Subject: Bare frame for a 7-inch FPV quadcopter

Hello,

We sell parts to pilots who fly freestyle inside derelict buildings, and we need our own bare frame for 7-inch propellers (177.8 mm). We expect to sell 400 a year. Pilots add their own electronics. We want to buy the frame at about 60 euros, which matters a lot to our younger customers.

A finished craft weighs about 800 g. Each motor pulls up to 20 N and spins at up to 28,900 rpm unloaded. Its bell is 34 mm across, and it mounts with M3 screws on circles of 16 or 19 mm. A 250 g battery is strapped on top, centred about 40 mm behind the middle, and presses down with up to 25 N at full throttle.

The frame must accept:
- flight boards on 30.5 or 20 mm squares, M3, up to 18 mm high
- a video transmitter on a 20 mm square, M2, up to 14.5 mm thick
- a camera 19 to 20 mm wide, or a 28 x 28 mm one, set by hand from level to 45 degrees up
- a 150 g action camera on a 16 x 2 mm strap
- two antenna tubes of 3 to 3.2 mm and one antenna stem of 3.4 to 3.6 mm

The bare frame should weigh no more than 190 g and fit a backpack pocket of 320 x 250 x 60 mm. It will hit concrete, in dust and damp. We would like an arm to take a 100 N knock at its tip. When one does break, the pilot must be able to change it on site with the boards left in place.

The maker is a small drone-parts firm with routers, mills, a lathe, a laser, a press brake and printers. It buys in mouldings, castings, extrusions, rubber goods and standard hardware.

Regards,
Purchasing

# The design

**What the brief turns into**

Four motors at 20 N lift 80 N. On an 800 g craft that is 100 m/s², so the 250 g pack presses with 25 N and the 150 g action camera with 15 N. At 28,900 rpm the motors shake the frame at 482 Hz, so every screw needs locking. The hard cases are the arm in bending and the arm change. The price aim pulls against the first.

**Placing four 177.8 mm discs**

The motors sit 154 mm from the centre at 37 degrees to the cross axis, 246 mm apart sideways and 185.4 mm fore and aft. Neighbouring discs clear by 7.6 mm. At this angle they would touch at a motor diagonal of 295 mm, so 308 mm has little to spare.

A true X of the same diagonal spaces the discs more evenly, but brings their edges to 20 mm from the centre line, ahead of the camera. The wide X keeps them at 34 mm, outside the cage's 20.7 mm half width.

**Separate arms or one cross**

A one-piece cross needs no joint, but one broken arm then scraps it and means stripping the craft. It also takes a 283 x 221 mm blank of thick sheet, 625 cm². Four separate arms, each about 168 x 37 mm, take about 250 cm². Both the arm change and the price favour separate arms.

Each root is clamped between a 2 mm cross plate below and a 2.5 mm bottom plate above. Two M3 screws hold each arm, and a ninth draws the plates together in the middle. The roots butt on both centre planes, so a blow on one arm passes into the others. The shank runs at 35 degrees, which puts the outer screw within 0.4 mm of its centre line. A shank aimed at the frame's centre would miss it by 4.6 mm.

A slot in the root opens inward from the 30.5 mm stack screw. With its own two screws out and that stack screw slackened, an arm slides out.

**Sheet material: price against crashes**

- **Aluminium** is out on mass. The arms hold about 55 cm³, so it would weigh some 60 g more than carbon and break the 190 g limit.
- **Carbon laminate** is the strong choice, at about 600 MPa, but costs several times as much per sheet.
- **Phenolic laminate** is light, cheap and insulating, and does not screen the antennas.

The price aim decides for phenolic laminate in all the rigid flat pieces but the arms. Every frame will hit concrete, and a phenolic arm would break at little more than half the 100 N knock. The arms are therefore carbon, T300 plain weave at 0/90 with the warp along the shank.

The arm is 6 mm thick with a 12 mm shank. Its worst section is at the outer clamp screw, 121.6 mm from the motor, where about 12.2 mm of width is left beside the hole. Full thrust gives 20 × 121.6 / (12.2 × 6² / 6) = 33 MPa. A 100 N knock at the tip, 15 mm beyond the motor's axis, gives 100 × 136.6 / 73.2 = 187 MPa. Phenolic laminate bears roughly 100 MPa, carbon about 600 MPa. Under full thrust a phenolic arm, at about 8 GPa, would rise some 6 mm at the tip, which is soft; carbon, at about 55 GPa, rises some 0.9 mm.

**Clamp and deck**

Thrust levers the arm over the bottom plate's edge, 117 mm from the motor. The inner screw, 24.3 mm further in, holds 20 × 117 / 24.3, or about 96 N, which is easy for M3. Threads cut in 2.5 mm laminate would have five turns, so 13 steel press nuts take the arm and stack screws.

The top plate stands on six uprights, 22 mm above the bottom plate. The pack's load falls between the middle and tail uprights, 58.5 mm apart. It gives 223 N mm on about 15 mm of remaining width, or 22 MPa in 2 mm sheet.

A rear support on three 15 mm standoffs leaves 15 mm for the transmitter below and 5 mm for the battery strap above.

**A cage with no screws of its own into the frame**

Screws into the edge of 2 mm laminate would split it, and angle brackets add parts. Instead, tenons on the bottom plate enter the two camera plates, and cross standoffs set those plates 28 mm apart.

A small front cage plate is keyed into both camera plates and recessed 0.15 mm over its standoffs. The two front deck screws bend it down, and its keys press the camera plates onto the bottom plate. The recess and the key seats are held within 0.05 mm.

Two 4 mm bumpers form closed rings ahead of the camera. Strap plates outside the cage's top bridge a dip that passes the action camera's strap.

**Camera tilt**

A 20 mm camera sits between two 4 mm adapters. Each turns on one M2 screw, while a second, 6 mm behind it, runs in a 45 degree slot whose ends are the stops. There is no motor or bearing.

At 0.2 N m a screw clamps with about 0.2 / (0.2 × 0.002) = 500 N. With friction of 0.2, the two lock screws alone hold 2 × 100 N × 6 mm = 1.2 N m. A 10 g camera 7 mm ahead of the pivot asks for 0.007 N m at full acceleration.

**Processes for 400 a year**

All laminate pieces are cut on a router, with no tooling. The carbon arms are cut under dust extraction. Inside corners of outlines and windows have radii of 1.2 mm or more, and tenons and mortises get 1.1 mm corner reliefs because a round cutter leaves no square corner. The countersinks leave 0.7 mm of bore in 2 mm sheet.

The nose guard and standoff cover are printed in PA12 and slide on with 0.4 mm play. The antenna holder must stretch over its standoffs and bend, so it is moulded in TPU. Its tool, with two halves and two slides, is a lot for 400 a year. The pads are cut from self-adhesive silicone sheet.

Standoffs, washers, press nuts and screws are bought. M3 screws get thread lock. M2 screws get a nylon patch, which bears resetting.

**Leads**

Phase wires are taped along the arms. The camera lead runs back between the front standoffs, and the battery lead leaves by notches in the deck's tail. Antenna leads end in the holder.

**Assembly and service**

1. Press in the nuts, lay on the arms and cross plate, and drive the nine screws, then the stack screws.
2. Fit the standoffs, rear support, front cage plate and antenna holder.
3. Slide the top plate back under the holder's horns. Drive the rear four screws with the horns bent back, and only start the front two.
4. Build the left side of the cage on the bench and fit it, then add the right side piece by piece.
5. Tighten the front deck screws, which clamps the cage, and stick on the pads.

**Check against the brief**

- **Propellers:** met, 7.6 mm between discs.
- **Mass:** not shown. The sum gives 186 g, with 4 g to spare, but sheet 0.2 mm too thick adds 2.9 g on the arms alone and more on the plates; its thickness must be capped and the first frames weighed. The carbon arms make up 88 g of it (55 cm³ at 1.6 g/cm³), 11 g more than phenolic ones would.
- **Pocket:** met, 283 x 221 x 52 mm in 320 x 250 x 60 mm.
- **Thrust:** met for the arm's strength, 33 of about 600 MPa. The phenolic plates round the root are still to be worked out. The tip rises 6 × 8 / 55, or some 0.9 mm; its effect on the flight controller is to be tested.
- **Battery load:** met, 22 of roughly 100 MPa.
- **100 N knock:** met for the arm's own strength, 187 MPa against about 600 MPa for the carbon lay-up, at a higher price than phenolic. The plates round the root are phenolic; their hold on a carbon arm under this knock is to be tested.
- **Arm change:** met with 30.5 mm boards. With 20 mm boards the screw through that arm must come out too.
- **Motor, board and transmitter patterns:** met. The supplied board screws stand 18 mm above the press nuts, so an 18 mm stack must include its own nuts. Whether the brief's 18 mm does is still to be asked of the buyer. Boards on the 20 mm pattern need shorter screws, since these would run into the deck. The thickest transmitter has 0.5 mm to spare.
- **Camera and tilt:** met for tilt, 0 to 45 degrees; width stays open. A 19 mm camera needs a 0.5 mm washer on each side. A 20 mm one has no play between the bumpers or the adapters, so both gaps must be widened and its fit tested. The 28 mm camera is fitted without adapters, but cannot go in through the 20 mm between the bumpers, so one side of the cage must come off first. Near level, the cage may show at the edge of the picture; to be tested.
- **Action camera strap:** met, with little to spare: the opening is 16.1 mm wide at its narrowest.
- **Antennas:** sockets are 0.2 mm under the smallest size; grip to be tested.
- **Vibration:** locking to be tested in flight. The arm's natural frequency with a motor on it must be worked out against speeds up to 482 Hz.
- **Concrete and dust:** a blow on the phenolic cage isn't shown, and has to be worked out and tested. Dust finds no bearing to enter.
- **Damp:** to be tested; phenolic laminate takes up water at cut edges.
- **Price:** not costed; it must be, against the 60 euros, before release. Phenolic sheet, nested arms and bought hardware serve it; carbon for the arms and the holder's tool work against it. If the tool costs too much, the holder must be printed.

The cage's clamping force depends on a 0.15 mm recess, which its own limits and the key seats' can cut to 0.05 mm. The standoffs' length has no limit in the model yet and needs a close one, and the first lot needs measuring.

design.py (build123d, millimetres) builds the pieces and their assembly, and ends with product, the parts list, where each made piece names the folder of its shop programs. Its other words: bodies: what moves as one, the first standing still; joins: how the copies of a body hold; joints: a tree, each at 0 in the pose drawn; holds_by: the pair that keeps a setting, or hand, or load; stops: copies that meet at the end of a range; order: each copy with the way it comes from, and how far; show: about six seconds of the product at work; part_of: the larger machine; carries: the load of its use; yearly: how many are made in a year; spec: the ratings, loads, sizes and flows of such a product; tolerances: datums, sizes and fits that matter, by piece.

FILE: design.py
"""Seven-inch freestyle quadcopter frame, sold bare: four star-tipped arms, a camera cage and a battery deck.

The nose points to +y. Outlines are lists of corners (x, y, radius); a symmetric one gives its right half.
"""

import math

from build123d import *


# Materials
CARBON = "carbon fibre laminate, T300 3K plain weave, 0/90 throughout, warp along x"  # x is an arm's own and runs along its shank
PHENOLIC = "phenolic laminate"
TOUGH = "PA12"
SOFT = "TPU"

# Fasteners
M3, M3_PITCH, M3_CORE, M3_CLEAR = 3, 0.5, 2.5, 3.2
M3_SINK, SUNK_HOLE_D, HEAD_RIM = 6, 3.4, 0.2  # for a DIN 7991 head: 1.3 deep, which leaves 0.7 of bore in a 2 mm plate; the head's rim stands proud
HEAD_H = HEAD_RIM + (M3_SINK - M3) / 2
M2, M2_PITCH, M2_CLEAR, M2_SINK = 2, 0.4, 2.2, 4.6  # the countersink takes an ISO 7046 head 0.1 under the face, so that it passes behind the camera plate
NUT_HOLE_D, TILT_NUT_HOLE_D, NUT_SHANK_H, NUT_D, NUT_H = 4.2, 3.75, 1.5, 5.56, 1.5  # broaching nuts for laminates, sizes KF2-M3 and KF2-M2
NUT_GRIP = 0.04  # a nut's knurl cuts its own splines in the hole; drawn as a plain tight shank
TILT_WASHER_D, TILT_WASHER_T, TILT_SCREW_L = 5, 0.3, 6
WASHER_D, WASHER_T, WASHER_EDGE = 7.5, 2.2, 0.4
STANDOFF_D, STANDOFF_EDGE, STANDOFF_THREAD = 4.7, 0.2, 8

# Sheets and levels
ARM_T, BOTTOM_T, PLATE_T, STRAP_T, BUMPER_T = 6, 2.5, 2, 2.5, 4
PAD_T = 1
INSIDE_HEIGHT = 22
SUPPORT_HEIGHT = 15  # a digital video transmitter of up to 14.5 goes under the rear support, the battery strap over it
ARM_Z = HEAD_RIM + PLATE_T
BOTTOM_Z = ARM_Z + ARM_T
FLOOR_Z = BOTTOM_Z + BOTTOM_T
SUPPORT_Z = FLOOR_Z + SUPPORT_HEIGHT
HOLDER_Z = SUPPORT_Z + PLATE_T
TOP_Z = FLOOR_Z + INSIDE_HEIGHT
DECK_Z = TOP_Z + PLATE_T
INNER_R = 1.2  # the least inside corner of a routed edge
RELIEF_R = 1.1  # corner reliefs of tenons and mortises
PLAY = 0.1  # at each cut edge of a tenon
SHEET_PLAY = 0.3  # over a tenon's thickness, which strays by 0.2


def both_sides(*points):
    return [(side * x, y) for x, y in points for side in (1, -1)]


def four_ways(*points):
    return [(side * x, end * y) for x, y in points for side, end in ((1, 1), (-1, 1), (-1, -1), (1, -1))]


def around(centre, radius):
    """A corner of an outline that goes round a boss."""
    return (*centre, -radius)


# Arms: x runs outward along the shank from the motor's axis
MOTOR_DIAGONAL, MOTOR_ANGLE, ARM_ANGLE = 308, 37, 35
MOTOR_X = MOTOR_DIAGONAL / 2 * math.cos(math.radians(MOTOR_ANGLE))
MOTOR_Y = MOTOR_DIAGONAL / 2 * math.sin(math.radians(MOTOR_ANGLE))
MOTOR_CIRCLES = (16, 19)  # M3 motor faces 16 x 16, 16 x 19 and 19 x 19, measured across the axis
MOTOR_HOLE_D = 7  # clears the shaft's end and its clip
SHANK_HALF, FLARE_X = 6, -104
STAR = [(8, 4.5, 6), (16.8, 10.9, 0.9), (1.3, 12.8, 5), (-5.9, 20, 1.4), (-9.7, SHANK_HALF, 13)]
BUTT = 0.05  # the roots meet on both centre planes
ROOT = [(BUTT, 19.4, 1), (BUTT, 2.5, 0), (2.5, BUTT, 0.5), (10, BUTT, 1), (17.5, 8.5, 6)]  # about the frame's centre

# Hole patterns about the frame's centre
OUTER_SCREW, INNER_SCREW = (23.2, 23.2), (4, 16.2)
STACK_LARGE, STACK_SMALL = 30.5, 20  # flight stack patterns 30.5 x 30.5 and 20 x 20, M3
STACK_SCREW, STACK_SPARE = (STACK_LARGE / 2, STACK_LARGE / 2), (STACK_SMALL / 2, STACK_SMALL / 2)
FORK_MOUTH = (-2, 5.7)  # a slot from here to the stack screw lets an arm slide out with the boards in place
HEAD_ROOM_D = 6  # passes a stack screw's head; those of the small pattern go through the arm too, and seat all round on the bottom plate
CLAMP_HOLES = [*four_ways(OUTER_SCREW, INNER_SCREW), (0, 0)]
NUT_HOLES = CLAMP_HOLES + four_ways(STACK_SCREW)
FRONT_POST, MIDDLE_POST, TAIL_POST = (9, 28), (11.2, -29), (9, -87.5)
DECK_POSTS = both_sides(FRONT_POST, MIDDLE_POST, TAIL_POST)
SUPPORT_FRONT, SUPPORT_REAR = (14.8, -35), (0, -85.6)
SUPPORT_POSTS = [*both_sides(SUPPORT_FRONT), SUPPORT_REAR]
VIDEO_Y, VIDEO_PITCH = -62.6, 20  # video transmitter pattern 20 x 20, M2
VIDEO_HOLES = [(x, VIDEO_Y + y) for x, y in four_ways((VIDEO_PITCH / 2, VIDEO_PITCH / 2))]

# Cage: side views are in (y, z)
CAGE_WIDTH = 28  # takes a 28 x 28 camera, or a 20 mm one between the adapters
CAGE_IN = CAGE_WIDTH / 2
CAGE_OUT = CAGE_IN + PLATE_T
BUMPER_IN = CAGE_IN - BUMPER_T
NOSE_BAR, CHIN_BAR, BROW_BAR, REAR_BAR = (81.5, 15), (70.7, 12), (57, 48), (34, 39)
BOSS_R, NOSE_R, STRAP_R, STRAP_W = 4.3, 3.9, 4, 4.5
STRAP_SPAN = math.dist(BROW_BAR, REAR_BAR)
STRAP_SLOPE = math.degrees(math.atan2(BROW_BAR[1] - REAR_BAR[1], BROW_BAR[0] - REAR_BAR[0]))
DIP_L, DIP_DEPTH = 17, 5.5  # under a strap plate, from the line of its screws: passes a strap of 16 x 2
PIVOT, LOCK_R, TILT = (56.5, 26.5), 6, 45  # the lock screw lies behind the pivot
CAMERA_REACH, CAMERA_PITCH = 7, 8  # a 19 or 20 mm camera's M2 side screws, one or two, lie ahead of the pivot: its lens comes just behind the bumpers' edge
ADAPTER_NOSE_R, NUT_ROOM_D, NUT_ROOM_H = 3.2, 5.8, 1.6  # the adapter's nuts lie below the face that the camera touches
SHOULDER_Y, TENON_Y = 44, (51, 62)
KEY_Y, CAGE_PLATE_Y = (25.5, 32.5), (21.5, 36)
DRAW, DRAW_D = 0.15, 5.2  # the front cage plate stands just clear of its standoffs, so that its screws clamp the cage
DRAW_BAND = 0.05  # plus or minus, on the recess's depth and on the height of a key's seat
CAGE_REAR_Y = 22.2
JAW_Z = BOTTOM_Z - SHEET_PLAY


def on_strap(along, below):
    """A point of the cage's side, from the middle of a strap plate."""
    point = Vector(*REAR_BAR) + Vector(STRAP_SPAN / 2 + along, -below).rotate(Axis.Z, STRAP_SLOPE)
    return point.X, point.Y


CAMERA_PLATE = [  # at 20 degrees of tilt the camera's screws lie free in the hollow of its front edge
    (39, 4.8, 1), (60, 4, 20), (80.5, 8.3, 1.6), (72.5, 15.7, 4), (58.4, 24, 15), around(BROW_BAR, BOSS_R),
    *[(*on_strap(end * DIP_L / 2, DIP_DEPTH), INNER_R) for end in (1, -1)],
    around(REAR_BAR, BOSS_R), (CAGE_REAR_Y, 37, 2), (CAGE_REAR_Y, 26.5, 2), (27, 22, 5), (24.5, FLOOR_Z, 1),
    (SHOULDER_Y + PLAY, FLOOR_Z, 0), (SHOULDER_Y + PLAY, JAW_Z, 0), (39, JAW_Z, 0.5)]
CAMERA_WINDOWS = [
    [(29.7, 14.7, INNER_R), (50, 14.7, INNER_R), (45.5, 24, 6), (47.5, 34.5, INNER_R), (37, 30.5, 2), (34.5, 26.5, 3), (31.5, 23, 5)],
    [(53.5, 14.7, INNER_R), (67.5, 14.7, INNER_R), (57.5, 20.5, INNER_R)]]
BUMPER = [  # its rear strut clears the adapter, or a camera body of 28 x 28 x 12, at every tilt
    around(CHIN_BAR, BOSS_R), around(NOSE_BAR, NOSE_R), (81.3, 29, 10), (78, 37.5, 0.6), (75.8, 37, 2), around(BROW_BAR, BOSS_R),
    (62.8, 42, 4), (69, 28, 20), (73, 19.5, 3)]
BUMPER_WINDOW = [(77, 17.5, 1.5), (79.7, 21, 2), (77.5, 30, 6), (67.3, 40, INNER_R), (71.8, 28.8, 20)]

# Bottom plate and cross plate
WAIST, WAIST_R = 11.5, 18
EAR, EAR_R, EAR_HOLE_D, TAIL_R = (15.3, -47.4), 4.1, 3.4, 4.2
NOSE_SLOTS, NOSE_SLOT_L, NOSE_SLOT_W = both_sides((7, 41), (7, 54.2)), 7.4, 2.6
BOTTOM = [
    (9.3, 62, 2), (CAGE_IN - PLAY, 66.3, 0.5), (CAGE_IN - PLAY, TENON_Y[1], 0), (CAGE_OUT, TENON_Y[1], 0.3), (CAGE_OUT, TENON_Y[0], 0.3),
    (CAGE_IN - PLAY, TENON_Y[0], 0), (CAGE_IN - PLAY, SHOULDER_Y, 0), (CAGE_OUT, SHOULDER_Y, 0.3), (CAGE_OUT, 38, 10), (17, 30.6, 2),
    (23.5, 30, 3), (30.3, 22, 3), (WAIST, 0, WAIST_R), (30.3, -23.4, 3), (19.8, -32, 4), (17.7, -42.8, 4), around(EAR, EAR_R),
    (14.7, -52.3, 3), (12.1, -82, 10), around(TAIL_POST, TAIL_R), (4.6, -89.1, 2)]
BOTTOM_WINDOWS = [
    [(2.4, -36.7, INNER_R), (11, -43.5, INNER_R), (10, -48.2, 2), (6, -50.7, 2), (2.4, -50.7, INNER_R)],
    [(2.4, -54.5, INNER_R), (6.5, -54.5, 2), (9.6, -56.3, INNER_R), (8.7, -66.6, INNER_R), (2.4, -60.2, INNER_R)],
    [(2.4, -67, INNER_R), (5, -67, INNER_R), (6.9, -69.5, 2), (6.2, -73, 2), (7.7, -76, 2), (7.3, -80.3, 2), (2.4, -84, INNER_R)]]
CROSS = [(25.6, 30.2, 2.5), (30.6, 22.2, 3)]  # one lobe
CROSS_THROAT, CROSS_THROAT_R = 18.3, 30
HEAD_WAY_W = 4.2  # between the openings for the stack screws' heads

# Top plate, pads and rear support
TOP = [
    (CAGE_IN - PLAY, 32.8, 1), (CAGE_IN - PLAY, CAGE_REAR_Y - 2 * PLAY, 0), (16.3, CAGE_REAR_Y - 2 * PLAY, 0.5), (16.3, 19, 1.5), (14, 15.8, 4),
    (16.3, 2.2, 2), (19.5, -2.5, 0.5), (16.2, -6, 2), (16.2, -31.5, 3), (19, -35.3, 0.5), (14.8, -40.5, 8), (11.6, -78.6, 0.6),
    (8, -78.6, 2), (8, -83.2, 2), (11.6, -83.2, 0.5), around(TAIL_POST, TAIL_R), (0, -86, 8)]
TOP_WINDOWS = [
    [(2.9, -13.3, 1.5), (11.2, -8, INNER_R), (11.2, -23.8, INNER_R), (6.7, -26.3, INNER_R), (2.9, -23.8, 1.5)],
    [(2.7, -30.3, INNER_R), (6.2, -30.3, INNER_R), (7.8, -33.6, 3), (11.8, -35.3, INNER_R), (9.3, -45, INNER_R), (2.7, -40, 1.5)],
    [(2.5, -45.3, INNER_R), (9, -49.5, 1.5), (7.3, -67, INNER_R), (2.5, -67, INNER_R)]]
PAD = [
    (0, -11, 1.5), (9, -4.8, 6), (15.5, -3.4, 0.5), (15.5, -26.2, 0.3), (11.9, -26.2, 0), (11.9, -6.8, 1.5), (2.1, -12.9, 2),
    (2.1, -24.3, 2), (7.5, -27.8, 0), (7.5, -29.6, 0), (2, -29.4, 1.5), (2, -40.2, 2), (9.6, -45.7, 1.5), (13, -32.5, 0),
    (14.6, -31.2, 0), (18.6, -35.3, 0.5), (14.1, -40.6, 8), (10.9, -77.7, 0.5), (6, -77.7, 0.5), (6, -70.6, 1), (0, -69.8, 15)]
PAD_RELIEF_R = 4.6  # round the middle deck screws
PAD_WINDOW = [(1.9, -44.2, 1.5), (9.7, -49.2, 2), (7.9, -67.7, 1.5), (1.9, -67.7, 1.5)]
FRONT_PAD = [(9.3, 21.2, 1), (9.3, 17, 2), (2.4, 7.3, 2)]
SUPPORT_BOSS_R, TIE_EAR, TIE_EAR_R, TIE_SLOT = 4.2, (12.2, -81.1), 3.9, (3.4, 2.4)
SUPPORT = [  # but for its ears and its inner edges
    (3.4, -70, 3), (4.5, -44, 4), around(SUPPORT_FRONT, SUPPORT_BOSS_R), (13.8, -42, 6), (12.3, -75.5, 2),
    around(TIE_EAR, TIE_EAR_R), (5.5, -81.3, 2), around(SUPPORT_REAR, SUPPORT_BOSS_R)]

# Sleeves of the cage
PRINT_PLAY = 0.4  # a stiff print has to slide where TPU would stretch
SLEEVE_BORE, SLEEVE_L = STANDOFF_D + PRINT_PLAY, 2 * BUMPER_IN - PRINT_PLAY
COVER_D, LEAD_IN = 7.8, 0.3
GUARD_D, GUARD_GAP, GUARD_WINDOW, GUARD_WINDOW_R, GUARD_LIP, GUARD_LIP_T = 7, 8.6, 12.4, 1.6, 1, 1.4
GUARD_SPAN = math.dist(NOSE_BAR, CHIN_BAR)
GUARD_SLOPE = math.degrees(math.atan2(NOSE_BAR[1] - CHIN_BAR[1], NOSE_BAR[0] - CHIN_BAR[0]))

# Antenna holder: from the middle of the tail standoffs and from its foot
STRETCH = 0.2  # by which a bore is smaller than what it grips
DRAFT = 1  # degrees, on the rings and the web; the bores grip and have none, and the fork bends off its steel
HOLDER_W, HOLDER_H, RING_D = 26.4, TOP_Z - HOLDER_Z - PLAY, 7.6
WEB_Y, FORK_Y, BOW, BOW_R = -1.2, (-4.5, -6.5), 0.6, 40
CROWN_Y, CROWN_R, CROWN_Z = -8.5, 7.6, 6.6  # the web rises into the hollow of the deck's tail
SADDLE_Z, SADDLE_R = 6, 9
HORN_X, HORN_D, SHORT_HORN_Y, STALK_D, EYE_Y, EYE_D, EYE_HOLE_D = 10.5, 6.6, -0.3, 5.4, 5.2, 7.4, 2
NECK_H = 5  # from the rings to the horns: the fork bends back here, off the tail screws
HORN_FOOT = HOLDER_H + NECK_H
HORN_Z = HORN_FOOT + HORN_D / 2
TUBE_D, TUBE_DEPTH, AERIAL_D = 3, 5, 2.2  # sockets for two antenna tubes of 3 to 3.2; the aerial comes in from the front
STEM_D, STEM_Z = 3.4, 2.9  # a socket for a video antenna's stem of 3.4 to 3.6; its lead runs on between deck and rear support


def outline(corners):
    """A flat shape from its corners, each rounded by its own radius; its edges run tangent onto the bosses."""
    following = corners[1:] + corners[:1]
    hand = math.copysign(1, sum(b[0] * a[1] - a[0] * b[1] for a, b in zip(corners, following)))
    legs = []
    for a, b in zip(corners, following):
        start, end, start_r, end_r = Vector(a[:2]), Vector(b[:2]), max(-a[2], 0), max(-b[2], 0)
        out = (end - start).normalized().rotate(Axis.Z, hand * math.degrees(math.acos((start_r - end_r) / (end - start).length)))
        legs.append((start + out * start_r, end + out * end_r))
    with BuildSketch() as shape:
        with BuildLine():
            for (_, _, radius), before, leg in zip(corners, legs[-1:] + legs, legs):
                if radius < 0:
                    TangentArc(before[1], leg[0], tangent=before[1] - before[0])
                Line(*leg)
        make_face()
        for radius in {radius for _, _, radius in corners if radius > 0}:
            fillet([shape.vertices().sort_by(lambda v: math.dist((v.X, v.Y), (x, y)))[0] for x, y, r in corners if r == radius], radius)
    return shape.sketch


def mirrored(corners):
    return [(-x, y, radius) for x, y, radius in reversed(corners) if x]


def symmetric(half):
    return outline(half + mirrored(half))


def pairs(windows):
    return [outline(side) for window in windows for side in (window, mirrored(window))]


def on_arm(x, y):
    """A point about the frame's centre, as it lies on the front right arm."""
    point = Vector(x - MOTOR_X, y - MOTOR_Y).rotate(Axis.Z, -ARM_ANGLE)
    return point.X, point.Y


ARM_HOLES = [on_arm(*hole) for hole in (OUTER_SCREW, INNER_SCREW)]
CAMERA_HOLES = [(CAMERA_REACH, k * CAMERA_PITCH / 2) for k in (1, 0, -1)]
ADAPTER_NUTS = [(0, 0), (-LOCK_R, 0)]


def make_arm():
    corners = [*STAR, (FLARE_X, SHANK_HALF, 100), *[(*on_arm(x, y), radius) for x, y, radius in ROOT],
               (FLARE_X, -SHANK_HALF, 100), *[(x, -y, radius) for x, y, radius in reversed(STAR)]]
    with BuildPart() as arm:
        with BuildSketch():
            add(outline(corners))
            Circle(MOTOR_HOLE_D / 2, mode=Mode.SUBTRACT)
            with PolarLocations(sum(MOTOR_CIRCLES) / 4, 4, start_angle=45):
                SlotCenterToCenter((MOTOR_CIRCLES[1] - MOTOR_CIRCLES[0]) / 2, M3_CLEAR, mode=Mode.SUBTRACT)
            SlotArc(Edge.make_line(on_arm(*STACK_SCREW), on_arm(*FORK_MOUTH)), M3_CLEAR, mode=Mode.SUBTRACT)
            with Locations(on_arm(*STACK_SPARE)):
                Circle(HEAD_ROOM_D / 2, mode=Mode.SUBTRACT)
        extrude(amount=ARM_T)
        with Locations(*ARM_HOLES):
            Hole(M3_CLEAR / 2)
    return arm.part


def make_bottom_plate():
    with BuildPart() as plate:
        with BuildSketch():
            add(symmetric(BOTTOM))
            with Locations(*both_sides(*[(CAGE_IN - PLAY, y) for y in (SHOULDER_Y + RELIEF_R, TENON_Y[0] - RELIEF_R, TENON_Y[1] + RELIEF_R)])):
                Circle(RELIEF_R, mode=Mode.SUBTRACT)
            with Locations(*NOSE_SLOTS):
                SlotOverall(NOSE_SLOT_L, NOSE_SLOT_W, rotation=90, mode=Mode.SUBTRACT)
            add(pairs(BOTTOM_WINDOWS), mode=Mode.SUBTRACT)
        extrude(amount=BOTTOM_T)
        with Locations(*NUT_HOLES):
            Hole(NUT_HOLE_D / 2)
        with Locations(*DECK_POSTS, *SUPPORT_POSTS, *four_ways(STACK_SPARE)):
            Hole(M3_CLEAR / 2)
        with Locations(*both_sides(EAR)):
            Hole(EAR_HOLE_D / 2)
        with Locations(*VIDEO_HOLES):
            Hole(M2_CLEAR / 2)
    return plate.part


def make_cross_plate():
    half = [(0, CROSS_THROAT, CROSS_THROAT_R), *CROSS, (WAIST, 0, WAIST_R),
            *[(x, -y, radius) for x, y, radius in reversed(CROSS)], (0, -CROSS_THROAT, CROSS_THROAT_R)]
    span = math.dist(STACK_SCREW, STACK_SPARE)
    with BuildSketch() as keyhole:
        with Locations(STACK_SCREW, STACK_SPARE):
            Circle(HEAD_ROOM_D / 2)
        with Locations(Location(STACK_SPARE, 45) * Pos(0, -HEAD_ROOM_D / 2)):
            Rectangle(span, HEAD_WAY_W, align=Align.MIN)
        mirror(about=Plane.YZ)
        mirror(about=Plane.XZ)
    with BuildPart() as plate:
        with BuildSketch():
            add(symmetric(half))
            add(keyhole.sketch, mode=Mode.SUBTRACT)
        extrude(amount=PLATE_T)
        with Locations(*[(x, y, PLATE_T) for x, y in CLAMP_HOLES]):
            CounterSinkHole(SUNK_HOLE_D / 2, M3_SINK / 2, counter_sink_angle=90)
    return plate.part


def make_top_plate():
    with BuildPart() as plate:
        with BuildSketch():
            add(symmetric(TOP))
            with Locations(*both_sides((CAGE_IN - PLAY, CAGE_REAR_Y - 2 * PLAY + RELIEF_R))):
                Circle(RELIEF_R, mode=Mode.SUBTRACT)
            add(pairs(TOP_WINDOWS), mode=Mode.SUBTRACT)
        extrude(amount=PLATE_T)
        with Locations(*[(x, y, PLATE_T) for x, y in DECK_POSTS]):
            CounterSinkHole(SUNK_HOLE_D / 2, M3_SINK / 2, counter_sink_angle=90)
    return plate.part


def make_front_cage_plate():
    # It lies under the top plate's nose, recesses down. The front deck screws bend it toward the standoffs, and its keys press the camera plates on the bottom plate
    with BuildPart() as plate:
        with BuildSketch():
            with Locations((0, sum(CAGE_PLATE_Y) / 2)):
                RectangleRounded(CAGE_WIDTH - 2 * PLAY, CAGE_PLATE_Y[1] - CAGE_PLATE_Y[0], 0.5)
            with Locations((0, sum(KEY_Y) / 2)):
                RectangleRounded(2 * CAGE_OUT, KEY_Y[1] - KEY_Y[0], 0.3)
            with Locations(*both_sides((CAGE_IN - PLAY, KEY_Y[0] - RELIEF_R), (CAGE_IN - PLAY, KEY_Y[1] + RELIEF_R))):
                Circle(RELIEF_R, mode=Mode.SUBTRACT)
        extrude(amount=PLATE_T)
        with Locations(*[(x, y, PLATE_T) for x, y in both_sides(FRONT_POST)]):
            CounterBoreHole(M3_CLEAR / 2, DRAW_D / 2, DRAW)
    return plate.part


def make_rear_support():
    with BuildPart() as plate:
        with BuildSketch():
            add(symmetric(SUPPORT))
            with Locations(*both_sides(TIE_EAR)):
                SlotOverall(*TIE_SLOT, rotation=90, mode=Mode.SUBTRACT)
        extrude(amount=PLATE_T)
        with Locations(*[(x, y, PLATE_T) for x, y in SUPPORT_POSTS]):
            CounterSinkHole(SUNK_HOLE_D / 2, M3_SINK / 2, counter_sink_angle=90)
        with Locations(*VIDEO_HOLES):
            Hole(M2_CLEAR / 2)
    return plate.part


def mortise(ends, low, high):
    """A slot for a tenon, with a relief at each corner."""
    length, height = ends[1] - ends[0] + 2 * PLAY, high - low
    with BuildSketch() as slot:
        with Locations((sum(ends) / 2, (low + high) / 2)):
            Rectangle(length, height)
            with GridLocations(length - 2 * RELIEF_R, height, 2, 2):
                Circle(RELIEF_R)
    return slot.sketch


def make_camera_plate():
    key_slot_h = PLATE_T + SHEET_PLAY
    with BuildPart() as plate:
        with BuildSketch():
            add(outline(CAMERA_PLATE))
            with Locations(*[(SHOULDER_Y + PLAY - RELIEF_R, z) for z in (JAW_Z, FLOOR_Z)]):
                Circle(RELIEF_R, mode=Mode.SUBTRACT)
            add(mortise(TENON_Y, JAW_Z, FLOOR_Z), mode=Mode.SUBTRACT)
            with Locations((sum(KEY_Y) / 2, TOP_Z - PLATE_T + key_slot_h / 2)):
                SlotCenterToCenter(KEY_Y[1] - KEY_Y[0] + 2 * PLAY, key_slot_h, mode=Mode.SUBTRACT)
            add([outline(window) for window in CAMERA_WINDOWS], mode=Mode.SUBTRACT)
            SlotArc(Edge.make_circle(LOCK_R, Plane((*PIVOT, 0)), 180, 180 + TILT), M2_CLEAR, mode=Mode.SUBTRACT)
        extrude(amount=PLATE_T)
        with Locations(CHIN_BAR, BROW_BAR, REAR_BAR):
            Hole(M3_CLEAR / 2)
        with Locations(PIVOT):
            Hole(M2_CLEAR / 2)
    return plate.part


def make_bumper():
    with BuildPart() as bumper:
        with BuildSketch():
            add(outline(BUMPER))
            add(outline(BUMPER_WINDOW), mode=Mode.SUBTRACT)
        extrude(amount=BUMPER_T)
        with Locations(NOSE_BAR, CHIN_BAR, BROW_BAR):
            Hole(M3_CLEAR / 2)
    return bumper.part


STRAP_HOLES = [(0, 0), (STRAP_SPAN, 0)]


def make_strap_plate():
    """Bridges the dip in a camera plate; an action camera's strap goes under it."""
    with BuildPart() as link:
        waist = [(x, STRAP_R - STRAP_W, 4) for x in (STRAP_SPAN - 1.5 * STRAP_R, 1.5 * STRAP_R)]
        extrude(outline([around(hole, STRAP_R) for hole in STRAP_HOLES] + waist), amount=STRAP_T)
        with Locations(*STRAP_HOLES):
            Hole(M3_CLEAR / 2)
    return link.part


def make_camera_adapter():
    # A lever that tilts with the camera, which slides in from the front against its top face
    with BuildPart() as adapter:
        extrude(outline([around(ADAPTER_NUTS[1], BOSS_R), around(CAMERA_HOLES[0], ADAPTER_NOSE_R), around(CAMERA_HOLES[-1], ADAPTER_NOSE_R)]), amount=BUMPER_T, dir=(0, 0, 1))
        with BuildSketch(Plane.XY.offset(BUMPER_T)):
            with Locations((-LOCK_R / 2, 0)):
                SlotCenterToCenter(LOCK_R, NUT_ROOM_D)
        extrude(amount=-NUT_ROOM_H, mode=Mode.SUBTRACT)
        with Locations(*ADAPTER_NUTS):
            Hole(TILT_NUT_HOLE_D / 2)
        with Locations(*hanging(CAMERA_HOLES, 0)):
            CounterSinkHole(M2_CLEAR / 2, M2_SINK / 2, counter_sink_angle=90)
    return adapter.part


def make_battery_pad():
    with BuildPart() as pad:
        with BuildSketch():
            add(symmetric(PAD))
            add(pairs([PAD_WINDOW]), mode=Mode.SUBTRACT)
            with Locations(*both_sides(MIDDLE_POST)):
                Circle(PAD_RELIEF_R, mode=Mode.SUBTRACT)
        extrude(amount=PAD_T)
    return pad.part


def make_front_pad():
    with BuildPart() as pad:
        extrude(symmetric(FRONT_PAD), amount=PAD_T)
    return pad.part


def standoff(length):
    # Knurled, and tapped M3 from both ends; drawn smooth
    with BuildPart() as post:
        with BuildSketch():
            Circle(STANDOFF_D / 2)
            Circle(M3_CORE / 2, mode=Mode.SUBTRACT)
        extrude(amount=length)
        chamfer(post.edges().filter_by(GeomType.CIRCLE).group_by(SortBy.RADIUS)[-1], STANDOFF_EDGE)
        with Locations((0, 0, length), Location((0, 0, 0), (180, 0, 0))):
            Hole(M3 / 2, depth=STANDOFF_THREAD)
    return post.part


def make_deck_standoff():
    return standoff(INSIDE_HEIGHT)


def make_cage_standoff():
    return standoff(2 * BUMPER_IN)


def make_wide_standoff():
    return standoff(CAGE_WIDTH)


def make_short_standoff():
    return standoff(SUPPORT_HEIGHT)


def make_cage_washer():
    with BuildPart() as washer:
        with BuildSketch():
            Circle(WASHER_D / 2)
        extrude(amount=WASHER_T)
        fillet(washer.edges().sort_by(Axis.Z)[-1], WASHER_EDGE)
        with Locations((0, 0, WASHER_T)):
            CounterSinkHole(M3_CLEAR / 2, M3_SINK / 2 + HEAD_RIM, counter_sink_angle=90)
    return washer.part


def make_standoff_cover():
    with BuildPart() as cover:
        with BuildSketch():
            Circle(COVER_D / 2)
            Circle(SLEEVE_BORE / 2, mode=Mode.SUBTRACT)
        extrude(amount=SLEEVE_L)
        chamfer(cover.edges().filter_by(GeomType.CIRCLE).group_by(SortBy.RADIUS)[0], LEAD_IN)
    return cover.part


def make_nose_guard():
    """A sleeve on the nose standoff, tied by two skids to two short sleeves on the chin standoff."""
    bars = [(0, 0), (GUARD_SPAN, 0)]
    window_y = GUARD_SPAN - GUARD_D / 2 - GUARD_LIP
    with BuildPart() as guard:
        with BuildSketch(Plane.XY.offset(-GUARD_D / 2)):
            Rectangle(SLEEVE_L, GUARD_SPAN, align=(Align.CENTER, Align.MIN))
            Rectangle(GUARD_WINDOW, GUARD_SPAN, align=(Align.CENTER, Align.MIN), mode=Mode.SUBTRACT)
        extrude(amount=(GUARD_D - GUARD_LIP_T) / 2)
        with BuildSketch():
            Rectangle(SLEEVE_L, GUARD_SPAN, align=(Align.CENTER, Align.MIN))
            RectangleRounded(GUARD_WINDOW, window_y, GUARD_WINDOW_R, align=(Align.CENTER, Align.MIN), mode=Mode.SUBTRACT)
        extrude(amount=GUARD_LIP_T / 2, both=True)
        with BuildSketch(Plane.YZ):
            with Locations(*bars):
                Circle(GUARD_D / 2)
        extrude(amount=SLEEVE_L / 2, both=True)
        with BuildSketch(Plane.YZ):
            with Locations(*bars):
                Circle(SLEEVE_BORE / 2)
        extrude(amount=SLEEVE_L / 2, both=True, mode=Mode.SUBTRACT)
        chamfer(guard.edges().filter_by(GeomType.CIRCLE).filter_by(lambda edge: math.isclose(edge.radius, SLEEVE_BORE / 2)), LEAD_IN)
        Box(GUARD_GAP, GUARD_D + 1, GUARD_D + 1, mode=Mode.SUBTRACT)
    return guard.part


def antenna_sockets():
    """The three bores of the antenna holder, from its rear face, each with a lead-in."""
    back = FORK_Y[1]
    tube_r, stem_r = (TUBE_D - STRETCH) / 2, (STEM_D - STRETCH) / 2
    tube = [(tube_r + LEAD_IN, back), (tube_r, back + LEAD_IN), (tube_r, back + TUBE_DEPTH), (AERIAL_D / 2, back + TUBE_DEPTH)]
    stem = [(stem_r + 2 * LEAD_IN, back), (stem_r, back + 2 * BOW)]
    with BuildPart() as sockets:
        for x, z, section, end in ((-HORN_X, HORN_Z, tube, SHORT_HORN_Y), (HORN_X, HORN_Z, tube, EYE_Y + EYE_D / 2), (0, STEM_Z, stem, WEB_Y)):
            with BuildSketch(Plane((x, 0, z))):
                Polygon((0, back), *section, (section[-1][0], end + 1), (0, end + 1), align=None)
            revolve(axis=Axis((x, 0, z), (0, 1, 0)))
    return sockets.part


def make_antenna_holder():
    """Two closed rings on the tail standoffs, shut in under the deck, and a fork behind the deck with a socket in each horn."""
    front, back = FORK_Y
    rear_face, parting = Plane.XZ.offset(-back), Plane.XY.offset(HOLDER_H)
    ring = (TAIL_POST[0], 0)
    with BuildPart() as holder:
        with BuildSketch(parting):
            add(symmetric([(ring[0] - RING_D / 2 - 0.5, WEB_Y, 0), around(ring, RING_D / 2), (HOLDER_W / 2, front, 0), (HOLDER_W / 2, back, 0)]))
        extrude(amount=-HOLDER_H, taper=DRAFT)
        with BuildSketch(parting):
            with Locations((0, CROWN_Y)):
                Circle(CROWN_R)
            with Locations((0, (WEB_Y + back) / 2)):
                Rectangle(HOLDER_W, WEB_Y - back, mode=Mode.INTERSECT)
        extrude(amount=CROWN_Z - HOLDER_H)
        with BuildSketch(rear_face):
            add(symmetric([(0, SADDLE_Z, SADDLE_R), (HORN_X, HORN_FOOT + 1, 0), (HOLDER_W / 2, HORN_FOOT + 1, 0), (HOLDER_W / 2, HOLDER_H, 0)]))
        extrude(amount=back - front)
        for x, d, end in ((-HORN_X, HORN_D, SHORT_HORN_Y), (HORN_X, STALK_D, EYE_Y)):
            with BuildSketch(rear_face):
                with Locations((x, HORN_Z)):
                    Circle(d / 2)
                    Rectangle(d, HORN_Z - HORN_FOOT, align=(Align.CENTER, Align.MAX))
            extrude(amount=back - end)
        with Locations((HORN_X, EYE_Y, HORN_Z)):
            Cylinder(EYE_D / 2, HORN_D)
            Cylinder(EYE_HOLE_D / 2, HORN_D, align=(Align.CENTER, Align.CENTER, Align.MIN), mode=Mode.SUBTRACT)
        with Locations((0, back + BOW - BOW_R)):
            Hole(BOW_R)
        with Locations(*hanging(both_sides(ring), 0)):
            CounterSinkHole((STANDOFF_D - STRETCH) / 2, (STANDOFF_D - STRETCH) / 2 + LEAD_IN, depth=HOLDER_H, counter_sink_angle=90)
        add(antenna_sockets(), mode=Mode.SUBTRACT)
    return holder.part


def broaching_nut(thread, hole):
    with BuildPart() as nut:
        Cylinder(NUT_D / 2, NUT_H, align=(Align.CENTER, Align.CENTER, Align.MIN))
        Cylinder((hole + NUT_GRIP) / 2, NUT_SHANK_H, align=(Align.CENTER, Align.CENTER, Align.MAX))
        Hole(thread / 2)
    return nut.part


def make_press_nut():
    return broaching_nut(M3, NUT_HOLE_D)


def make_tilt_nut():
    return broaching_nut(M2, TILT_NUT_HOLE_D)


def screw(d, length, head, key, socket):
    """head: its half section from the axis to the shank; key and socket: the hexagon's size and depth."""
    with BuildPart() as bolt:
        with BuildSketch(Plane.XZ):
            Polygon(*head, (d / 2, 0.3 - length), (d / 2 - 0.3, -length), (0, -length), align=None)
        revolve(axis=Axis.Z)
        with BuildSketch(Plane.XY.offset(head[0][1])):
            RegularPolygon(key / 2, 6, major_radius=False)
        extrude(amount=-socket, mode=Mode.SUBTRACT)
    return bolt.part


def make_countersunk_screw(length):
    return screw(M3, length, [(0, 0), (M3_SINK / 2, 0), (M3_SINK / 2, -HEAD_RIM), (M3 / 2, -HEAD_H)], 2, 1.5)


def make_button_screw(length):
    return screw(M3, length, [(0, 1.65), (1.2, 1.65), (2.1, 1.15), (2.6, 0.66), (2.85, 0.25), (2.85, 0), (M3 / 2, 0)], 2, 1.4)


def make_tilt_screw():
    """A socket cap screw with a captive washer, whose underside is the origin."""
    cap = [(x, z + TILT_WASHER_T) for x, z in ((0, 2), (1.75, 2), (1.9, 1.8), (1.9, 0), (TILT_WASHER_D / 2, 0))]
    return screw(M2, TILT_SCREW_L - TILT_WASHER_T, [*cap, (TILT_WASHER_D / 2, 0), (M2 / 2, 0)], 1.5, 1.1)


def standing(points, z):
    return [Location((x, y, z)) for x, y in points]


def hanging(points, z):
    return [Location((x, y, z), (180, 0, 0)) for x, y in points]


def upright(x, at=(0, 0), slope=0):
    """The place of a piece drawn in side view, with its first face at x."""
    return Plane((x, *at), x_dir=(0, 1, 0), z_dir=(1, 0, 0)).location * Rot(0, 0, slope)


def outward(x, at, way=1):
    """The places at x and -x of a piece whose z points away from the cage's middle, or with way = -1 toward it."""
    return [Plane((side * x, *at), x_dir=(0, 1, 0), z_dir=(side * way, 0, 0)).location for side in (1, -1)]


ARM_PLACES = [
    Location((MOTOR_X, MOTOR_Y, ARM_Z), (0, 0, ARM_ANGLE)),
    Location((-MOTOR_X, MOTOR_Y, BOTTOM_Z), (0, 180, ARM_ANGLE)),
    Location((-MOTOR_X, -MOTOR_Y, ARM_Z), (0, 0, 180 + ARM_ANGLE)),
    Location((MOTOR_X, -MOTOR_Y, BOTTOM_Z), (180, 0, ARM_ANGLE))]
STRAP_OUT = CAGE_OUT + STRAP_T
WASHER_SEATS = [(CAGE_IN, NOSE_BAR), (STRAP_OUT, REAR_BAR), (CAGE_OUT, CHIN_BAR), (STRAP_OUT, BROW_BAR)]
LOCK = (PIVOT[0] - LOCK_R, PIVOT[1])

if __name__ == "__main__":
    arm, camera_plate, bumper, strap_plate = make_arm(), make_camera_plate(), make_bumper(), make_strap_plate()
    adapter, washer, press_nut = make_camera_adapter(), make_cage_washer(), make_press_nut()
    tilt_nut, tilt_screw = make_tilt_nut(), make_tilt_screw()
    deck_standoff, cage_standoff, short_standoff = make_deck_standoff(), make_cage_standoff(), make_short_standoff()
    sunk = {length: make_countersunk_screw(length) for length in (8, 10, 12, 16)}
    button = {length: make_button_screw(length) for length in (8, 28)}
    heads = [outward(x + WASHER_T, bar) for x, bar in WASHER_SEATS]
    assembly = Compound(children=[
        Location((0, 0, BOTTOM_Z)) * make_bottom_plate(),  # Bottom plate-1
        *[place * arm for place in ARM_PLACES],  # Arm
        Location((0, 0, ARM_Z), (180, 0, 0)) * make_cross_plate(),  # Cross plate-1
        Location((0, 0, TOP_Z)) * make_top_plate(),  # Top plate-1
        Location((0, 0, TOP_Z), (0, 180, 0)) * make_front_cage_plate(),  # Front cage plate-1
        Location((0, 0, SUPPORT_Z)) * make_rear_support(),  # Rear support-1
        *[upright(x) * camera_plate for x in (CAGE_IN, -CAGE_OUT)],  # Camera plate
        *[upright(x) * bumper for x in (BUMPER_IN, -CAGE_IN)],  # Bumper
        *[upright(x, REAR_BAR, STRAP_SLOPE) * strap_plate for x in (CAGE_OUT, -STRAP_OUT)],  # Strap plate
        *[place * adapter for place in outward(CAGE_IN, PIVOT, -1)],  # Camera adapter
        *[place * deck_standoff for place in standing(both_sides(MIDDLE_POST, TAIL_POST), FLOOR_Z)],  # Deck standoff
        *[place * cage_standoff for place in standing(both_sides(FRONT_POST), FLOOR_Z)],  # Cage standoff
        *[upright(-BUMPER_IN, bar) * cage_standoff for bar in (NOSE_BAR, CHIN_BAR, BROW_BAR)],  # Cage standoff
        upright(-CAGE_IN, REAR_BAR) * make_wide_standoff(),  # Wide standoff-1
        *[place * short_standoff for place in standing(SUPPORT_POSTS, FLOOR_Z)],  # Short standoff
        *[place * washer for x, bar in WASHER_SEATS for place in outward(x, bar)],  # Cage washer
        Location((0, *CHIN_BAR), (GUARD_SLOPE, 0, 0)) * make_nose_guard(),  # Nose guard-1
        upright(-SLEEVE_L / 2, BROW_BAR) * make_standoff_cover(),  # Standoff cover-1
        Location((0, TAIL_POST[1], HOLDER_Z)) * make_antenna_holder(),  # Antenna holder-1
        Location((0, 0, DECK_Z)) * make_battery_pad(),  # Battery pad-1
        Location((0, 0, DECK_Z)) * make_front_pad(),  # Front pad-1
        *[place * press_nut for place in standing(NUT_HOLES, FLOOR_Z)],  # Press nut
        *[place * sunk[12] for place in hanging(CLAMP_HOLES, 0)],  # Arm screw, thread lock
        *[place * button[28] for place in hanging(four_ways(STACK_SCREW), ARM_Z)],  # Stack screw, thread lock
        *[place * button[8] for place in hanging(DECK_POSTS + SUPPORT_POSTS, BOTTOM_Z)],  # Standoff screw, thread lock
        *[place * sunk[8] for place in standing(both_sides(MIDDLE_POST, TAIL_POST), DECK_Z + HEAD_RIM)],  # Deck screw, thread lock
        *[place * sunk[10] for place in standing(both_sides(FRONT_POST), DECK_Z + HEAD_RIM)],  # Front deck screw, thread lock
        *[place * sunk[8] for place in standing(SUPPORT_POSTS, HOLDER_Z + HEAD_RIM)],  # Support screw, thread lock
        *[place * sunk[12] for place in heads[0] + heads[1] + heads[2]],  # Cage screw, thread lock
        *[place * sunk[16] for place in heads[3]],  # Brow screw, thread lock
        *[place * tilt_nut for at in (PIVOT, LOCK) for place in outward(BUMPER_IN + NUT_ROOM_H, at, -1)],  # Tilt nut
        *[place * tilt_screw for place in outward(CAGE_OUT, PIVOT)],  # Pivot screw, thread lock
        *[place * tilt_screw for place in outward(CAGE_OUT, LOCK)],  # Lock screw, thread lock
    ])


def listed(name):
    return f"{name}, thread lock" if name in SCREWS else name


def copies(name, *numbers):
    return [f"{listed(name)}-{number}" for number in numbers]


def every(name, count):
    return copies(name, *range(1, count + 1))


def made(names, material, finish):
    return {name: {"folder": name.lower().replace(" ", "_"), "material": material, "finish": finish} for name in names}


def put(names, way, travel=40):
    return {"put": names, "from": way, "travel": travel}


def thread(male, d, pitch, start, end):
    return {"male": male, "d": d, "pitch": pitch, "from": [0, 0, start], "to": [0, 0, end]}


def steel(name, grams, *threads):
    return {"bought": name, "material": "steel", "finish": "blackened steel", "grams": grams, "threads": list(threads)}


def bought_sunk(length, grams):
    return steel(f"countersunk socket screw DIN 7991 M3 x {length}, class 12.9", grams, thread(True, M3, M3_PITCH, -HEAD_H, -length))


def bought_button(length):
    return {"bought": f"ISO7380 M3x{length}", "finish": "blackened steel"}


def bought_standoff(length, grams):
    spans = [(0, length)] if length <= 2 * STANDOFF_THREAD else [(0, STANDOFF_THREAD), (length, length - STANDOFF_THREAD)]
    return {"bought": f"knurled aluminium standoff M3 x {length}, female-female", "material": "aluminium", "finish": "#1c1c1e anodised",
            "grams": grams, "threads": [thread(False, M3, M3_PITCH, *span) for span in spans]}


UP, DOWN, RIGHT, LEFT = [0, 0, 1], [0, 0, -1], [1, 0, 0], [-1, 0, 0]
THRUST = 20  # newtons from one 2806.5 motor with a 7-inch propeller
BATTERY_LOAD, BATTERY_Y = 25, -40  # newtons from a six-cell 1,400 mAh pack of 250 g at full throttle, and where its middle lies
CHEEK_OUT = BUMPER_T + 2 * PLAY  # a cheek comes down this far out, so that its adapter passes the bumper
DECK_SLIDE = 15  # the top plate comes down this far ahead, and slides back under the horns
SIDES = {"right": (1, RIGHT), "left": (2, LEFT)}
PLATES = ["Bottom plate", "Cross plate", "Top plate", "Front cage plate", "Rear support", "Camera plate", "Bumper", "Strap plate", "Camera adapter"]
# The whole frame shakes in flight. M3: medium thread lock, 0.4 N m. M2: a nylon patch, which bears resetting, 0.2 N m.
TILT_SCREW = steel(f"socket cap screw M2 x {TILT_SCREW_L} with captive washer and nylon patch", 0.3, thread(True, M2, M2_PITCH, 0, TILT_WASHER_T - TILT_SCREW_L))
SCREWS = {"Arm screw": bought_sunk(12, 0.7), "Stack screw": bought_button(28), "Standoff screw": bought_button(8), "Deck screw": bought_sunk(8, 0.5),
          "Front deck screw": bought_sunk(10, 0.6), "Support screw": bought_sunk(8, 0.5), "Cage screw": bought_sunk(12, 0.7),
          "Brow screw": bought_sunk(16, 0.9), "Pivot screw": TILT_SCREW, "Lock screw": TILT_SCREW}


def cheek(side):
    """A camera plate with its adapter, built on the bench."""
    n, way = SIDES[side]
    inward = [-w for w in way]
    return {"group": f"{side} cheek", "steps": [
        {"put": copies("Camera adapter", n)}, put(copies("Tilt nut", n, n + 2), inward), put(copies("Camera plate", n), way),
        put(copies("Pivot screw", n) + copies("Lock screw", n), way)]}


product = {
    "name": "7-inch FPV quadcopter frame kit",
    "yearly": 400,
    "part_of": "FPV quadcopter",
    "pieces": {
        **made(["Arm"], CARBON, "#323332 plastic"),  # a phenolic arm would break under a 100 N knock at its tip
        **made(PLATES, PHENOLIC, "#323332 plastic"),
        **made(["Nose guard", "Standoff cover"], TOUGH, "#ff7d14 plastic"),
        **made(["Antenna holder"], SOFT, "#ff7d14 plastic"),
        **made(["Battery pad", "Front pad"], "silicone", "#101012 rubber"),
        "Deck standoff": bought_standoff(INSIDE_HEIGHT, 0.7),
        "Cage standoff": bought_standoff(2 * BUMPER_IN, 0.6),
        "Wide standoff": bought_standoff(CAGE_WIDTH, 0.9),
        "Short standoff": bought_standoff(SUPPORT_HEIGHT, 0.5),
        "Cage washer": {"bought": "countersunk aluminium washer M3, 7.5 x 2.2", "material": "aluminium", "finish": "#f0641e anodised", "grams": 0.15},
        "Press nut": steel("broaching press nut M3, knurled shank", 0.28, thread(False, M3, M3_PITCH, NUT_H, -NUT_SHANK_H)),
        "Tilt nut": steel("broaching press nut M2, knurled shank", 0.33, thread(False, M2, M2_PITCH, NUT_H, -NUT_SHANK_H)),
        **{listed(name): entry for name, entry in SCREWS.items()},
    },
    "bodies": {"frame": ["Bottom plate-1"],
               **{f"{side} adapter": copies("Camera adapter", n) + copies("Pivot screw", n) + copies("Lock screw", n) + copies("Tilt nut", n, n + 2)
                  for side, (n, _) in SIDES.items()}},
    # No glue is spread: the pads stick by their own adhesive backing
    "joins": [*[[nut, "Bottom plate-1", "press"] for nut in every("Press nut", len(NUT_HOLES))],
              *[[nut, f"Camera adapter-{n}", "press"] for n in (1, 2) for nut in copies("Tilt nut", n, n + 2)],
              *[["Antenna holder-1", post, "press"] for post in copies("Deck standoff", 3, 4)],
              ["Battery pad-1", "Top plate-1", "glue"], ["Front pad-1", "Top plate-1", "glue"]],
    # The rotor axes belong to the buyer's motors; the kit has no drives, boards or cables.
    # Pivot and lock screw clamp an adapter to its camera plate. The buyer's camera ties the two adapters into one hinge; here they are two
    "joints": [{"name": f"{side} camera tilt", "type": "hinge", "on": "frame", "moves": f"{side} adapter", "at": [way[0] * CAGE_IN, *PIVOT],
                "axis": [1, 0, 0], "range": [0, TILT], "holds_by": copies("Camera adapter", n) + copies("Camera plate", n)}
               for side, (n, way) in SIDES.items()],
    "stops": [{"joint": f"{side} camera tilt", "at": end, "between": copies("Lock screw", n) + copies("Camera plate", n)}
              for side, (n, _) in SIDES.items() for end in (0, TILT)],
    "carries": [{"on": ["Battery pad-1"], "newtons": BATTERY_LOAD}],
    "order": [
        {"put": ["Bottom plate-1"]},
        put(every("Press nut", len(NUT_HOLES)), UP),
        *[put([arm], DOWN) for arm in every("Arm", 4)],
        put(["Cross plate-1"], DOWN),
        put(every("Arm screw", 9), DOWN),
        put(every("Stack screw", 4), DOWN),
        put(every("Deck standoff", 4) + every("Cage standoff", 2) + every("Short standoff", 3), UP),
        put(every("Standoff screw", 9), DOWN),
        put(["Rear support-1"], UP),
        put(every("Support screw", 3), UP),
        put(["Front cage plate-1"], UP),
        put(["Antenna holder-1"], UP),
        {"put": ["Top plate-1"], "path": [[0, DECK_SLIDE, 0], [0, 0, 40]]},
        put(every("Deck screw", 4), UP),  # one gripper holds a soft horn back while the screw under it is driven
        put(every("Front deck screw", 2), UP),  # only started; they are tightened once the cage is closed
        cheek("left"),
        # The left side is stacked on its four screws, which stand head down in a nest; the standoffs are gripped bare
        {"group": "left side", "steps": [
            {"put": copies("Cage screw", 2, 4, 6) + copies("Brow screw", 2)},
            put(copies("Cage washer", 2, 4, 6, 8), RIGHT), put(["Strap plate-2"], RIGHT), put(["@left cheek"], RIGHT), put(["Bumper-2"], RIGHT),
            put(copies("Cage standoff", 3, 4, 5) + ["Wide standoff-1"], RIGHT), put(["Nose guard-1", "Standoff cover-1"], RIGHT)]},
        {"put": ["@left side"], "path": [[-CHEEK_OUT, 0, 0], [0, 0, 60]]},
        # The frame now lies on its left side, and each piece is screwed on before the next comes
        put(["Bumper-1"], RIGHT),
        put(["Cage washer-1"], RIGHT),
        put(copies("Cage screw", 1), RIGHT),
        cheek("right"),
        {"put": ["@right cheek"], "path": [[CHEEK_OUT, 0, 0], [0, 0, 60]]},
        put(["Cage washer-5"], RIGHT),
        put(copies("Cage screw", 5), RIGHT),
        put(["Strap plate-1"], RIGHT),
        put(copies("Cage washer", 3, 7), RIGHT),
        put(copies("Cage screw", 3) + copies("Brow screw", 1), RIGHT),
        put(["Battery pad-1", "Front pad-1"], UP),
    ],
    "tolerances": {
        "Camera plate": {"general": "ISO 2768-mK", "datums": [[KEY_Y[1], FLOOR_Z, PLATE_T / 2]],
                         "features": [{"at": [sum(KEY_Y) / 2, TOP_Z - PLATE_T, PLATE_T / 2], "place": DRAW_BAND}]},
        "Front cage plate": {"general": "ISO 2768-mK", "datums": [[0, FRONT_POST[1], PLATE_T]],
                             "features": [{"at": [x + STANDOFF_D / 2, y, PLATE_T - DRAW], "place": DRAW_BAND} for x, y in both_sides(FRONT_POST)]}},
    "show": [{"move": {f"{side} camera tilt": angle for side in SIDES}, "seconds": 1.5} for angle in (TILT, 15, 30, 0)],
    "spec": {"grams": 186, "rpm": 28900,  # the bare frame, and the buyer's motors unloaded
             "mates": [*[["Bottom plate-1", f"holes {pitch}"] for pitch in (STACK_LARGE, STACK_SMALL)], *[["Arm-1", f"PCD {d}"] for d in MOTOR_CIRCLES]],
             "loads": [*[{"on": f"Arm-{n}", "newtons": THRUST, "way": UP, "at": [x, y, BOTTOM_Z]}
                         for n, (x, y) in enumerate(four_ways((MOTOR_X, MOTOR_Y)), 1)],
                       {"on": "Top plate-1", "newtons": BATTERY_LOAD, "way": DOWN, "at": [0, BATTERY_Y, DECK_Z]}]},
}
